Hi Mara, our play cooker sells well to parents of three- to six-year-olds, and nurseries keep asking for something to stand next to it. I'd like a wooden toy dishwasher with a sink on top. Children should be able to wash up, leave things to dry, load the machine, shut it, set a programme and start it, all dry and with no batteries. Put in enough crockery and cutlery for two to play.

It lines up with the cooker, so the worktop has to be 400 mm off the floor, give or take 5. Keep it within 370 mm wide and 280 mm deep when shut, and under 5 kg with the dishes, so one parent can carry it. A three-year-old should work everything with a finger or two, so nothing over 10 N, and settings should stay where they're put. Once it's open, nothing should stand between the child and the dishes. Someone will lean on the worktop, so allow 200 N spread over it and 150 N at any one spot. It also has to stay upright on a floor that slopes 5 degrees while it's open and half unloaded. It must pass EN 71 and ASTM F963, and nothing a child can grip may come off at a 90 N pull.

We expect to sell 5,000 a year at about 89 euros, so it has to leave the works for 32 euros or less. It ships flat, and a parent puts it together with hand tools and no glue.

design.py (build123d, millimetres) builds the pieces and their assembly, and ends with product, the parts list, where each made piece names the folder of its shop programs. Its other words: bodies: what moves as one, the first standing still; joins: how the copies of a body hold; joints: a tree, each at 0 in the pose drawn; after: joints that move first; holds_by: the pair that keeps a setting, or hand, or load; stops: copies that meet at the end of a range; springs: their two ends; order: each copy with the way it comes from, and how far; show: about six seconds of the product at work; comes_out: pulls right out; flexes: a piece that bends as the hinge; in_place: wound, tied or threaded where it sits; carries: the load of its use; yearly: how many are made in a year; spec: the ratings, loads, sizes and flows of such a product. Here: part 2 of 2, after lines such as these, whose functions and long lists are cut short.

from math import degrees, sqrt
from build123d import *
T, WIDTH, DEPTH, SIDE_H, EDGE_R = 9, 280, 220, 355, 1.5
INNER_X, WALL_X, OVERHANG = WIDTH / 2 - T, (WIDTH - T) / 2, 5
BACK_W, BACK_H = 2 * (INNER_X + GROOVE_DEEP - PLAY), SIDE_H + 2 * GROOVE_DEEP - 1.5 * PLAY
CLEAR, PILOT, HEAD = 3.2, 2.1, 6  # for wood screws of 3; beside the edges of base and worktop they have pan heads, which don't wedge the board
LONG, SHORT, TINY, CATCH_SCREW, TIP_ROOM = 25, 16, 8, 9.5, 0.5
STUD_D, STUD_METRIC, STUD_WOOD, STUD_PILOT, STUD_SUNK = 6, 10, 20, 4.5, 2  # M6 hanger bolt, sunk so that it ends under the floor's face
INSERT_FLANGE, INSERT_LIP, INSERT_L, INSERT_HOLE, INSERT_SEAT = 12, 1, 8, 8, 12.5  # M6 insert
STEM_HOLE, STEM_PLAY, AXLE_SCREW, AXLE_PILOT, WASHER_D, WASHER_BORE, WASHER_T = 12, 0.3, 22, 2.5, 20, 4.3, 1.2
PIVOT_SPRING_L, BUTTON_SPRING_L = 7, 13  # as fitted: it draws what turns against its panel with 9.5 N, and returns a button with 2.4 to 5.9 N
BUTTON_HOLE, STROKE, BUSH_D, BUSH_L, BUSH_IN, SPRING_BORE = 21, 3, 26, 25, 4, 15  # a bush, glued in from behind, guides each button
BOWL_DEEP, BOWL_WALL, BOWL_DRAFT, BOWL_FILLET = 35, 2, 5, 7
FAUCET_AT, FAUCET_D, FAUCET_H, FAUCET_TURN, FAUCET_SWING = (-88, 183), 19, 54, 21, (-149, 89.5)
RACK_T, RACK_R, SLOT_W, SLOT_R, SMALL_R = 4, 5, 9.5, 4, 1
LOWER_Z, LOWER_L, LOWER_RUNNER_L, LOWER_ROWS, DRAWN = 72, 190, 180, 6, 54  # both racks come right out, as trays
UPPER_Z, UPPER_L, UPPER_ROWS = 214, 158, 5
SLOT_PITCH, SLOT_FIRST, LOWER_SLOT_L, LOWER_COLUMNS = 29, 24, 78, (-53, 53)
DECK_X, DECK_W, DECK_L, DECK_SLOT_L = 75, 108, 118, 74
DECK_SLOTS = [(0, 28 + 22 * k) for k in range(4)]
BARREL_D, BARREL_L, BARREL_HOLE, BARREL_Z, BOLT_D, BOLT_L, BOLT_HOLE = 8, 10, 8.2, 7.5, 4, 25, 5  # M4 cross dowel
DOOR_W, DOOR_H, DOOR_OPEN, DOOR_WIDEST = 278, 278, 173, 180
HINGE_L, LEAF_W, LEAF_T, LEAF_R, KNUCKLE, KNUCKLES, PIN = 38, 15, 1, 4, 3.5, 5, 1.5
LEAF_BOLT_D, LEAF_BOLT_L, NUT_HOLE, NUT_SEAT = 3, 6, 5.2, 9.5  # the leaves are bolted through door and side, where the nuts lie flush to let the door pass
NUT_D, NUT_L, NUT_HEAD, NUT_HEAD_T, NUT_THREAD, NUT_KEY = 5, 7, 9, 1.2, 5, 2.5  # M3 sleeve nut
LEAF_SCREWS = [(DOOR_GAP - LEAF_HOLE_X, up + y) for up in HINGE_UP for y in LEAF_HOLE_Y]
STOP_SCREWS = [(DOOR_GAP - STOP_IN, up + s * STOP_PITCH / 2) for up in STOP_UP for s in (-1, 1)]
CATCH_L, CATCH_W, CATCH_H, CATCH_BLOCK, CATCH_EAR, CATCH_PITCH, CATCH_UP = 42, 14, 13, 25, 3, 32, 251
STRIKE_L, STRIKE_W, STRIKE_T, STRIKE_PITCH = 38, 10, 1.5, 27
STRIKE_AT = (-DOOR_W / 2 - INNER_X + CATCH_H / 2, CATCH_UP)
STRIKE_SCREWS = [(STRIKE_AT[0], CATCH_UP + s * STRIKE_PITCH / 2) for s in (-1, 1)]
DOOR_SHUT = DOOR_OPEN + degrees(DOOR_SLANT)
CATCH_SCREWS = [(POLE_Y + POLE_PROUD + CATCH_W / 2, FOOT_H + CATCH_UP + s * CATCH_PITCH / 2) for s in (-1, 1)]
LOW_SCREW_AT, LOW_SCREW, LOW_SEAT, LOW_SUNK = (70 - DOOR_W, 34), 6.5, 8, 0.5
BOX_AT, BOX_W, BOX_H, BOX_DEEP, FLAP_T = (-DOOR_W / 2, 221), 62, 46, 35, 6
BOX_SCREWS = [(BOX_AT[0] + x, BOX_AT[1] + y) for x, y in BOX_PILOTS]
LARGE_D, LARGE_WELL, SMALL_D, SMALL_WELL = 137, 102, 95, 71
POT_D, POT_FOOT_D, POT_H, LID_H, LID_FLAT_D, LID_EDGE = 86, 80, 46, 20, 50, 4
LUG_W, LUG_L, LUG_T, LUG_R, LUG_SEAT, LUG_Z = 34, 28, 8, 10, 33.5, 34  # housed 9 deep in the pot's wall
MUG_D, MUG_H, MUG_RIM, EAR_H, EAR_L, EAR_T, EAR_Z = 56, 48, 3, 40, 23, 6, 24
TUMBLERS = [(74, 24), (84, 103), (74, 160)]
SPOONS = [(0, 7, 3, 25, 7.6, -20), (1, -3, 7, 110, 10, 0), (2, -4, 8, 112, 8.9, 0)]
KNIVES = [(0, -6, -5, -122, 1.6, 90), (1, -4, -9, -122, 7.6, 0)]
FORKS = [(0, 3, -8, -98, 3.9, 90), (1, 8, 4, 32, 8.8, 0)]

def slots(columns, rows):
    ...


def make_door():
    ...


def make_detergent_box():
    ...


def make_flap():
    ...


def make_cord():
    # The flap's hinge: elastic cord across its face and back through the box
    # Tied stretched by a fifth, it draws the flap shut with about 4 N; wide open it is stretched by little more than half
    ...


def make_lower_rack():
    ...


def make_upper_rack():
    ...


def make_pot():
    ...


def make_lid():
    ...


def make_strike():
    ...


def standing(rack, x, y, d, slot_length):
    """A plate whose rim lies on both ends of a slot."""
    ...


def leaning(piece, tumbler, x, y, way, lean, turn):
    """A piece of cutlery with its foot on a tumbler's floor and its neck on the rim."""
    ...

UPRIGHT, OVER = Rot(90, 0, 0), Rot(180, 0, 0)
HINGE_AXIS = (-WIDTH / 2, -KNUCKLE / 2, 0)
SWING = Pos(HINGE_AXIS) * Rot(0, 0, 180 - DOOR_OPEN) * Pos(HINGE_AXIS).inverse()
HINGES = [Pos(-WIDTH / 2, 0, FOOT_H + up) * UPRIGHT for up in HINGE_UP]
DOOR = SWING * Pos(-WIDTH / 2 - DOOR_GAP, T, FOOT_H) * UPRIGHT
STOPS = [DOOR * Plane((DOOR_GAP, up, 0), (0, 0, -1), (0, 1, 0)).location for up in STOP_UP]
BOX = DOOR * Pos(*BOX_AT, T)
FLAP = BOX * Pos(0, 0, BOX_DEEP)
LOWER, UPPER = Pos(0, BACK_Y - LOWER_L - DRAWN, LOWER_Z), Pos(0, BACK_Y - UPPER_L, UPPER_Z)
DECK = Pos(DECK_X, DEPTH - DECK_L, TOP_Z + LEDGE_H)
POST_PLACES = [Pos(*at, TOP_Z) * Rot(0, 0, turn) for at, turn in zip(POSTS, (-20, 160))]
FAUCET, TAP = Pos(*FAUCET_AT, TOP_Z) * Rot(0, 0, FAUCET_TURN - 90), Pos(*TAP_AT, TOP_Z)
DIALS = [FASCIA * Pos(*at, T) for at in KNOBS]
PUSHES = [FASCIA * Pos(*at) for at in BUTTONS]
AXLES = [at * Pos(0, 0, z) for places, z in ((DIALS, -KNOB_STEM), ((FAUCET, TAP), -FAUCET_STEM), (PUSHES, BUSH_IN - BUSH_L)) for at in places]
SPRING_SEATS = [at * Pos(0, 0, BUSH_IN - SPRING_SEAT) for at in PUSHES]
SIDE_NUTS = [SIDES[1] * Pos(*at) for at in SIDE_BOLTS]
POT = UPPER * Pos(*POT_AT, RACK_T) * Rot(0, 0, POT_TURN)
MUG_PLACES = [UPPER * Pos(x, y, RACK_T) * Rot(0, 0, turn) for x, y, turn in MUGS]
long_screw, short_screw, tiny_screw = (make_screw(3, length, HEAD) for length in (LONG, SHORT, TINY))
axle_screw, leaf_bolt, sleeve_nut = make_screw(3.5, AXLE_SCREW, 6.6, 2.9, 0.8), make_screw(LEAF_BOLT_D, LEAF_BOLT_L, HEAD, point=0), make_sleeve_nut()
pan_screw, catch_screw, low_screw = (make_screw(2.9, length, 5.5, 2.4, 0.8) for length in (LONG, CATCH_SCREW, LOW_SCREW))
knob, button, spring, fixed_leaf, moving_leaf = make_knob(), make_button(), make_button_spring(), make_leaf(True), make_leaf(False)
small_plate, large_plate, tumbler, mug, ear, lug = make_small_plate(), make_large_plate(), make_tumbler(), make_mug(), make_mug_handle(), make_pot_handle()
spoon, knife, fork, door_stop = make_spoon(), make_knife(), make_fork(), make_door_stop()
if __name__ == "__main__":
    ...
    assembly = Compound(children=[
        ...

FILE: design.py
        *[Pos(INNER_X - CATCH_EAR, y, z) * Rot(0, -90, 0) * catch_screw for y, z in CATCH_SCREWS],  # Catch screw
        *[at * fixed_leaf for at in HINGES],  # Fixed leaf
        *[SWING * at * moving_leaf for at in HINGES],  # Moving leaf
        *[DOOR * Pos(*at, T + LEAF_T) * leaf_bolt for at in LEAF_SCREWS],  # Hinge bolt
        *[DOOR * Pos(*at) * OVER * sleeve_nut for at in LEAF_SCREWS],  # Sleeve nut

        *[at * Pos(0, 0, T + LEAF_T) * leaf_bolt for at in SIDE_NUTS],  # Hinge bolt
        *[at * Pos(0, 0, NUT_HEAD_T) * OVER * sleeve_nut for at in SIDE_NUTS],  # Sleeve nut
        DOOR * make_door(),  # Door-1
        *[at * door_stop for at in STOPS],  # Door stop
        *[DOOR * Pos(*at, T) * long_screw for at in STOP_SCREWS],  # Stop screw
        DOOR * Pos(*LOW_SCREW_AT, T - LOW_SUNK) * low_screw,  # Door screw-1
        DOOR * Pos(*STRIKE_AT, T) * make_strike(),  # Strike-1
        *[DOOR * Pos(*at, T + STRIKE_T) * tiny_screw for at in STRIKE_SCREWS],  # Strike screw
        BOX * make_detergent_box(),  # Detergent box-1
        *[DOOR * Pos(*at) * OVER * short_screw for at in BOX_SCREWS],  # Box screw
        FLAP * make_flap(),  # Flap-1
        FLAP * make_cord(),  # Flap cord-1
        LOWER * make_lower_rack(),  # Lower rack-1
        UPPER * make_upper_rack(),  # Upper rack-1
        *[standing(DECK, *at, SMALL_D, DECK_SLOT_L) * small_plate for at in DECK_SLOTS],  # Small plate
        *[standing(LOWER, *at, LARGE_D, LOWER_SLOT_L) * large_plate for at in slots(LOWER_COLUMNS, LOWER_ROWS)[1:3]],  # Large plate
        POT * make_pot(),  # Pot-1
        *[POT * Rot(0, 0, turn) * Pos(LUG_SEAT, 0, LUG_Z) * lug for turn in (0, 180)],  # Pot handle
        POT * Pos(0, 0, POT_H) * make_lid(),  # Lid-1
        *[at * mug for at in MUG_PLACES],  # Mug
        *[at * Pos(MUG_D / 2, 0, EAR_Z) * UPRIGHT * ear for at in MUG_PLACES],  # Mug handle
        *[LOWER * Pos(*at, RACK_T) * tumbler for at in TUMBLERS],  # Tumbler
        *[leaning(spoon, *pose) for pose in SPOONS],  # Spoon
        *[leaning(knife, *pose) for pose in KNIVES],  # Knife
        *[leaning(fork, *pose) for pose in FORKS],  # Fork
    ])


def copies(name, *numbers):
    return [f"{name}-{n}" for n in numbers]


def put(names, way, travel=40):
    return {"put": names, "from": list(way), "travel": travel}


def group(name, *steps):
    return {"group": name, "steps": list(steps)}


def axle(k, way):
    """The steps that fix axle k from behind its panel."""
    return [put(copies(name, k), way) for name in ["Pivot spring"] * (k <= 4) + ["Washer", "Axle screw"]]


def thread(male, d, pitch, z0, z1):
    return {"male": male, "d": d, "pitch": pitch, "from": [0, 0, z0], "to": [0, 0, z1]}


UP, DOWN, FRONT, REAR, LEFT, RIGHT = (0, 0, 1), (0, 0, -1), (0, -1, 0), (0, 1, 0), (-1, 0, 0), (1, 0, 0)
DOOR_FACE, DOOR_BACK, DOOR_EDGE = tuple(Plane(DOOR).z_dir), tuple(-Plane(DOOR).z_dir), tuple(Plane(DOOR).x_dir)
STEMS = copies("Knob", 1, 2) + ["Faucet post-1", "Tap-1"] + copies("Button", 1, 2)
AXLE_COPIES = {k: [copy, f"Washer-{k}", f"Axle screw-{k}"] for k, copy in enumerate(STEMS, 1)}
CUTLERY = {f"{name}-{k}": f"Tumbler-{pose[0] + 1}" for name, poses in (("Spoon", SPOONS), ("Knife", KNIVES), ("Fork", FORKS)) for k, pose in enumerate(poses, 1)}
BLUE, DEEP_BLUE, WHITE, GREY = "#a9b9cb paint", "#7d9bbd paint", "#ecebe4 paint", "#aeb2b7 paint"
YELLOW, ORANGE, BROWN = "#e8c533 paint", "#e58a1f paint", "#b5683f paint"
PLY, STAINED = "maple", "cherry"  # varnished birch of five plies, and beech stained red-brown under varnish
MADE = {
    "MDF": {"Base": BLUE, "Left side": BLUE, "Right side": BLUE, "Worktop": BLUE, "Back": GREY, "Backsplash": WHITE, "Fascia": WHITE, "Door": WHITE,
            "Flap": DEEP_BLUE, "Small plate": WHITE, "Large plate": YELLOW},
    "plywood": {"Lower rack": PLY, "Upper rack": PLY, "Deck": PLY},
    "beech": {"Foot": STAINED, "Post": STAINED, "Rail": "beech", "Bearing block": "beech", "Button bush": "beech", "Lower runner": "beech", "Upper runner": "beech", "Detergent box": "beech",
              "Knob": DEEP_BLUE, "Button": GREY, "Faucet post": WHITE, "Spout": GREY, "Nozzle": GREY, "Tap": GREY, "Pot": YELLOW, "Pot handle": ORANGE,
              "Lid": BLUE, "Mug": WHITE, "Mug handle": ORANGE, "Tumbler": WHITE, "Spoon": BROWN, "Knife": BROWN, "Fork": BROWN, "Door stop": WHITE},
    "PP": {"Sink": "#c3c7cc plastic"},
    "stainless steel 304": {"Button spring": "stainless steel", "Pivot spring": "stainless steel"},
}

STANDARD = {
    f"WOOD 3x{LONG}": ["Worktop screw", "Fascia screw", "Spout screw", "Rail screw", "Block screw", "Stop screw"], f"TAPPING 2.9x{LONG}": ["Base screw", "Backsplash screw"],
    f"WOOD 3x{SHORT}": ["Deck screw", "Runner screw", "Box screw"], f"WOOD 3x{TINY}": ["Strike screw"],
    f"TAPPING 3.5x{AXLE_SCREW}": ["Axle screw"], f"TAPPING 2.9x{CATCH_SCREW}": ["Catch screw"],
    f"TAPPING 2.9x{LOW_SCREW}": ["Door screw"], f"ISO7045 M{BOLT_D}x{BOLT_L}": ["Post bolt"],
}
STEEL, NICKEL = ({"material": "mild steel", "finish": finish} for finish in ("zinc steel", "nickel"))
HINGE_NAME, CATCH_NAME = "cranked cabinet hinge 38 long for 9 mm sides, nickel plated steel", "magnetic catch 42 x 14, 3 kg"

product = {
    "name": "Wooden play dishwasher with sink",
    "yearly": 5000,
    "pieces": {
        **{name: {"folder": name.lower().replace(" ", "_"), "material": material, "finish": finish} for material, names in MADE.items() for name, finish in names.items()},
        **{name: {"bought": size} for size, names in STANDARD.items() for name in names},
        "Insert": {"bought": "ribbed press-in flange nut for wood M6 x 8", "material": "mild steel", "finish": "blackened steel", "grams": 2, "threads": [thread(False, STUD_D, 1, -INSERT_L, 0)]},
        "Foot stud": {"bought": "hanger bolt M6 x 30 with 10 of metric and 20 of wood thread", **STEEL, "grams": 4, "threads": [thread(True, STUD_D, 1, 0, STUD_METRIC), thread(True, STUD_D, -2.6, 0, -STUD_WOOD)]},
        "Dowel": {"bought": "wood dowel 4 x 20, beech", "material": "beech", "finish": "beech", "grams": 0.2},
        "Cross dowel": {"bought": "cross dowel barrel nut M4, 8 x 10, slotted, steel", **STEEL, "grams": 3,
                        "threads": [{"male": False, "d": BOLT_D, "pitch": 0.7, "from": [-BARREL_D / 2, 0, -BARREL_L / 2], "to": [BARREL_D / 2, 0, -BARREL_L / 2]}]},
        "Washer": {"bought": "mudguard washer 4.3 x 20 x 1.2, zinc steel", **STEEL, "grams": 2.8},
        "Fixed leaf": {"bought": HINGE_NAME, **NICKEL, "grams": 8},
        "Moving leaf": {"bought": HINGE_NAME, **NICKEL, "grams": 5},
        "Hinge bolt": {"bought": "countersunk screw M3 x 6, cross recess, with locking patch", **NICKEL, "grams": 0.4, "threads": [thread(True, LEAF_BOLT_D, 0.5, (LEAF_BOLT_D - HEAD) / 2, -LEAF_BOLT_L)]},
        "Sleeve nut": {"bought": "sleeve nut M3 x 7, flat head 9, hexagon socket 2.5", **NICKEL, "grams": 1.4, "threads": [thread(False, LEAF_BOLT_D, 0.5, -NUT_L, NUT_THREAD - NUT_L)]},
        "Catch housing": {"bought": CATCH_NAME, "material": "ABS", "finish": "white plastic", "grams": 3},
        "Catch magnet": {"bought": CATCH_NAME, "material": "ferrite magnet between mild steel poles", "finish": "zinc steel", "grams": 10},
        "Strike": {"bought": "steel strike plate 38 x 10 for a magnetic catch", **STEEL, "grams": 4},
        "Flap cord": {"bought": "elastic cord 2 mm", "material": "rubber", "finish": "light grey rubber", "grams": 0.2},
    },

    "bodies": {
        "cabinet": ["Base-1"],
        "door": ["Door-1", "Door screw-1", "Strike-1", "Detergent box-1", "Flap cord-1", *copies("Door stop", 1, 2), *copies("Stop screw", 1, 2, 3, 4), *copies("Hinge bolt", 1, 2, 3, 4), *copies("Sleeve nut", 1, 2, 3, 4),
                 *[c for name in ("Moving leaf", "Strike screw", "Box screw") for c in copies(name, 1, 2)]],
        "flap": ["Flap-1"],
        "lower rack": ["Lower rack-1", *copies("Large plate", 1, 2), *copies("Tumbler", 1, 2, 3), *CUTLERY],
        "upper rack": ["Upper rack-1", "Pot-1", "Lid-1", *[c for name in ("Pot handle", "Mug", "Mug handle") for c in copies(name, 1, 2)]],
        "mode knob": AXLE_COPIES[1],
        "time knob": AXLE_COPIES[2],
        "faucet": [*AXLE_COPIES[3], "Spout-1", "Spout screw-1", "Nozzle-1"],
        "tap": AXLE_COPIES[4],
        "power button": AXLE_COPIES[5],
        "start button": AXLE_COPIES[6],
    },
    "joins": [
        *[[f"Dowel-{k}", "Left side-1" if k in (1, 2, 5, 6) else "Right side-1", "glue"] for k in range(1, 9)],
        *[[c, "Base-1", "press"] for c in copies("Insert", 1, 2, 3, 4)],
        *[[f"{rack} runner-{k}", side, "glue"] for rack in ("Lower", "Upper") for k, side in ((1, "Left side-1"), (2, "Right side-1"))],
        ["Bearing block-1", "Worktop-1", "glue"], *[[c, "Fascia-1", "glue"] for c in copies("Button bush", 1, 2)],
        ["Spout-1", "Faucet post-1", "glue"], ["Nozzle-1", "Spout-1", "glue"],
        *[[c, "Door-1", "glue"] for c in copies("Door stop", 1, 2)],
        *[[f"{a}-{k}", b.format(k), "glue"] for a, b in (("Post", "Deck-1"), ("Pot handle", "Pot-1"), ("Mug handle", "Mug-{}")) for k in (1, 2)],
        ["Flap cord-1", "Detergent box-1", "tie"],
        ["Sink-1", "Worktop-1", "rests"], ["Lid-1", "Pot-1", "rests"],
        *[[c, "Deck-1", "rests"] for c in copies("Small plate", 1, 2, 3, 4)],
        *[[c, "Upper rack-1", "rests"] for c in ["Pot-1", *copies("Mug", 1, 2)]],
        *[[c, "Lower rack-1", "rests"] for c in copies("Large plate", 1, 2) + copies("Tumbler", 1, 2, 3)],
        *[[c, tumbler, "rests"] for c, tumbler in CUTLERY.items()],
    ],
    "joints": [
        {"name": "door", "type": "hinge", "on": "cabinet", "moves": "door", "at": HINGE_AXIS, "axis": UP, "range": [DOOR_OPEN - DOOR_WIDEST, DOOR_SHUT],
         "after": {"lower rack": -DRAWN}, "holds_by": ["Catch magnet-1", "Strike-1"]},
        {"name": "flap", "type": "hinge", "on": "door", "moves": "flap", "at": tuple((FLAP * Pos(0, BOX_H / 2)).position), "axis": [-v for v in DOOR_EDGE],
         "range": [0, 180], "flexes": "Flap cord-1", "holds_by": "hand"},
        {"name": "lower rack", "type": "slide", "on": "cabinet", "moves": "lower rack", "at": tuple(LOWER.position), "axis": FRONT, "range": [-DRAWN, LOWER_RUNNER_L - DRAWN], "comes_out": True},
        {"name": "upper rack", "type": "slide", "on": "cabinet", "moves": "upper rack", "at": tuple(UPPER.position), "axis": FRONT, "range": [0, UPPER_L], "comes_out": True},
        *[{"name": name, "type": "hinge", "on": "cabinet", "moves": name, "at": tuple(at.position), "axis": REAR, "holds_by": [f"Knob-{k}", "Fascia-1"]}
          for k, name, at in zip((1, 2), ("mode knob", "time knob"), DIALS)],
        {"name": "faucet", "type": "hinge", "on": "cabinet", "moves": "faucet", "at": tuple(FAUCET.position), "axis": UP, "range": FAUCET_SWING, "holds_by": ["Faucet post-1", "Worktop-1"]},
        {"name": "tap", "type": "hinge", "on": "cabinet", "moves": "tap", "at": tuple(TAP.position), "axis": UP, "holds_by": ["Tap-1", "Worktop-1"]},
        *[{"name": name, "type": "slide", "on": "cabinet", "moves": name, "at": tuple(at.position), "axis": REAR, "range": [0, STROKE]}
          for name, at in zip(("power button", "start button"), PUSHES)],
    ],
    "stops": [
        {"joint": "door", "at": DOOR_SHUT, "between": ["Door-1", "Right side-1"]},
        {"joint": "door", "at": DOOR_OPEN - DOOR_WIDEST, "between": ["Door stop-1", "Left side-1"]},
        *[{"joint": "flap", "at": at, "between": ["Flap-1", "Detergent box-1"]} for at in (0, 180)],
        *[{"joint": "faucet", "at": at, "between": ["Spout-1", "Backsplash-1"]} for at in FAUCET_SWING],
        {"joint": "lower rack", "at": -DRAWN, "between": ["Lower rack-1", "Back-1"]},
        {"joint": "upper rack", "at": 0, "between": ["Upper rack-1", "Back-1"]},
        *[{"joint": name, "at": at, "between": [copy, f"Button bush-{k}"]} for k, name in ((1, "power button"), (2, "start button"))
          for at, copy in ((0, f"Washer-{k + 4}"), (STROKE, f"Button-{k}"))],
    ],
    "springs": [
        *[{"copy": f"Pivot spring-{k}", "from": [name, tuple(at.position)], "to": ["cabinet", tuple((at * Pos(0, 0, PIVOT_SPRING_L)).position)]}
          for k, name, at in zip((1, 2, 3, 4), ("mode knob", "time knob", "faucet", "tap"), AXLES)],
        *[{"copy": f"Button spring-{k}", "from": ["cabinet", tuple(at.position)], "to": [name, tuple((at * Pos(0, 0, BUTTON_SPRING_L)).position)]}
          for k, name, at in zip((1, 2), ("power button", "start button"), SPRING_SEATS)],
    ],
    "order": [
        group("controls", {"put": ["Fascia-1"]}, put(copies("Button bush", 1, 2), REAR), put(copies("Button spring", 1, 2), FRONT),
              put(copies("Knob", 1, 2) + copies("Button", 1, 2), FRONT), *[step for k in (1, 2, 5, 6) for step in axle(k, REAR)]),
        group("faucet", {"put": ["Spout-1"]}, put(["Nozzle-1", "Faucet post-1"], DOWN), put(["Spout screw-1"], UP)),
        group("drying rack", {"put": ["Deck-1"]}, put(copies("Post", 1, 2), DOWN), *[put([f"Cross dowel-{k}"], -Plane(at).y_dir, 15) for k, at in enumerate(POST_PLACES, 1)]),
        group("top", {"put": ["Worktop-1"]}, put(["Backsplash-1"], UP), put(copies("Backsplash screw", 1, 2, 3, 4, 5), DOWN), put(["Rail-1"], DOWN), put(copies("Rail screw", 1, 2), DOWN),
              put(["@faucet"], UP, 80), put(["Tap-1"], UP), put(["Bearing block-1"], DOWN), put(copies("Block screw", 1, 2), DOWN), *axle(3, DOWN), *axle(4, DOWN),
              put(["@drying rack"], UP), put(copies("Washer", 7, 8), DOWN), put(copies("Post bolt", 1, 2), DOWN), put(copies("Deck screw", 1, 2), UP)),
        group("box", {"put": ["Detergent box-1"]}, put(["Flap-1"], DOOR_FACE), {"put": ["Flap cord-1"], "in_place": "threaded"}),
        group("door", {"put": ["Door-1"]}, put(copies("Door stop", 1, 2), DOOR_BACK), put(copies("Stop screw", 1, 2, 3, 4), DOOR_FACE), put(["Strike-1", "Door screw-1"], DOOR_FACE), put(copies("Strike screw", 1, 2), DOOR_FACE),
              put(["@box"], DOOR_FACE), put(copies("Box screw", 1, 2), DOOR_BACK)),
        group("left wall", {"put": ["Left side-1"]}, put(["Lower runner-1", "Upper runner-1"], RIGHT), put(copies("Runner screw", 1, 2, 3, 7, 8, 9), RIGHT),
              *[put([f"Moving leaf-{k}", f"Fixed leaf-{k}"], FRONT) for k in (1, 2)], put(copies("Sleeve nut", 5, 6, 7, 8), LEFT), put(copies("Hinge bolt", 5, 6, 7, 8), RIGHT),
              put(copies("Dowel", 1, 2), DOWN), put(copies("Dowel", 5, 6), UP)),
        group("right wall", {"put": ["Right side-1"]}, put(["Lower runner-2", "Upper runner-2"], LEFT), put(["Catch housing-1", "Catch magnet-1"], LEFT),
              put(copies("Runner screw", 4, 5, 6, 10, 11, 12) + copies("Catch screw", 1, 2), LEFT), put(copies("Dowel", 3, 4), DOWN), put(copies("Dowel", 7, 8), UP)),
        *[group(f"foot {k}", {"put": [f"Foot-{k}"]}, put([f"Foot stud-{k}"], UP)) for k in range(1, 5)],
        group("pot", {"put": ["Pot-1"]}, put(["Pot handle-1"], Plane(POT).x_dir), put(["Pot handle-2"], -Plane(POT).x_dir), put(["Lid-1"], UP)),
        *[group(f"mug {k}", {"put": [f"Mug-{k}"]}, put([f"Mug handle-{k}"], Plane(at).x_dir)) for k, at in enumerate(MUG_PLACES, 1)],
        group("upper load", {"put": ["Upper rack-1"]}, *[put([name], UP, 80) for name in ("@pot", "@mug 1", "@mug 2")]),
        group("lower load", {"put": ["Lower rack-1"]}, put(copies("Large plate", 1, 2) + copies("Tumbler", 1, 2, 3), UP), *[put([c], UP, 120) for c in CUTLERY]),
        {"put": ["Base-1"]}, put(copies("Insert", 1, 2, 3, 4), UP), put(["@left wall"], UP), put(["@right wall"], UP), put(copies("Base screw", 1, 2, 3, 4), DOWN),
        put(["Back-1"], UP, BACK_H + 20), put(["@top"], UP), put(copies("Worktop screw", 1, 2, 3, 4), UP),
        put(["@controls"], FRONT), put(copies("Fascia screw", 1, 2, 3), FRONT), *[put([f"@foot {k}"], DOWN) for k in range(1, 5)],
        put(["@door"], DOOR_BACK), put(copies("Sleeve nut", 1, 2, 3, 4), DOOR_BACK), put(copies("Hinge bolt", 1, 2, 3, 4), DOOR_FACE),
        put(["@upper load"], FRONT, DEPTH), put(["@lower load"], FRONT, DEPTH), put(["Sink-1"], UP, BOWL_DEEP + 5), put(copies("Small plate", 1, 2, 3, 4), UP),
    ],
    "show": [
        {"move": {"upper rack": 80, "flap": 75, "faucet": -50, "tap": 90}, "seconds": 1.3},
        {"move": {"upper rack": 0, "lower rack": -DRAWN, "flap": 0, "faucet": 0}, "seconds": 1.2},
        {"move": {"door": DOOR_SHUT}, "seconds": 1.5},
        {"move": {"mode knob": 45, "time knob": 112.5}, "seconds": 0.9},
        {"move": {"power button": STROKE}, "seconds": 0.3},
        {"move": {"power button": 0, "start button": STROKE}, "seconds": 0.3},
        {"move": {"start button": 0}, "seconds": 0.3},
        {"move": {"door": 0}, "seconds": 1.2},
    ],
    "spec": {"size": [None, None, 520], "grams": 4300},
    "carries": [{"on": ["Worktop-1"], "newtons": 200}],
}
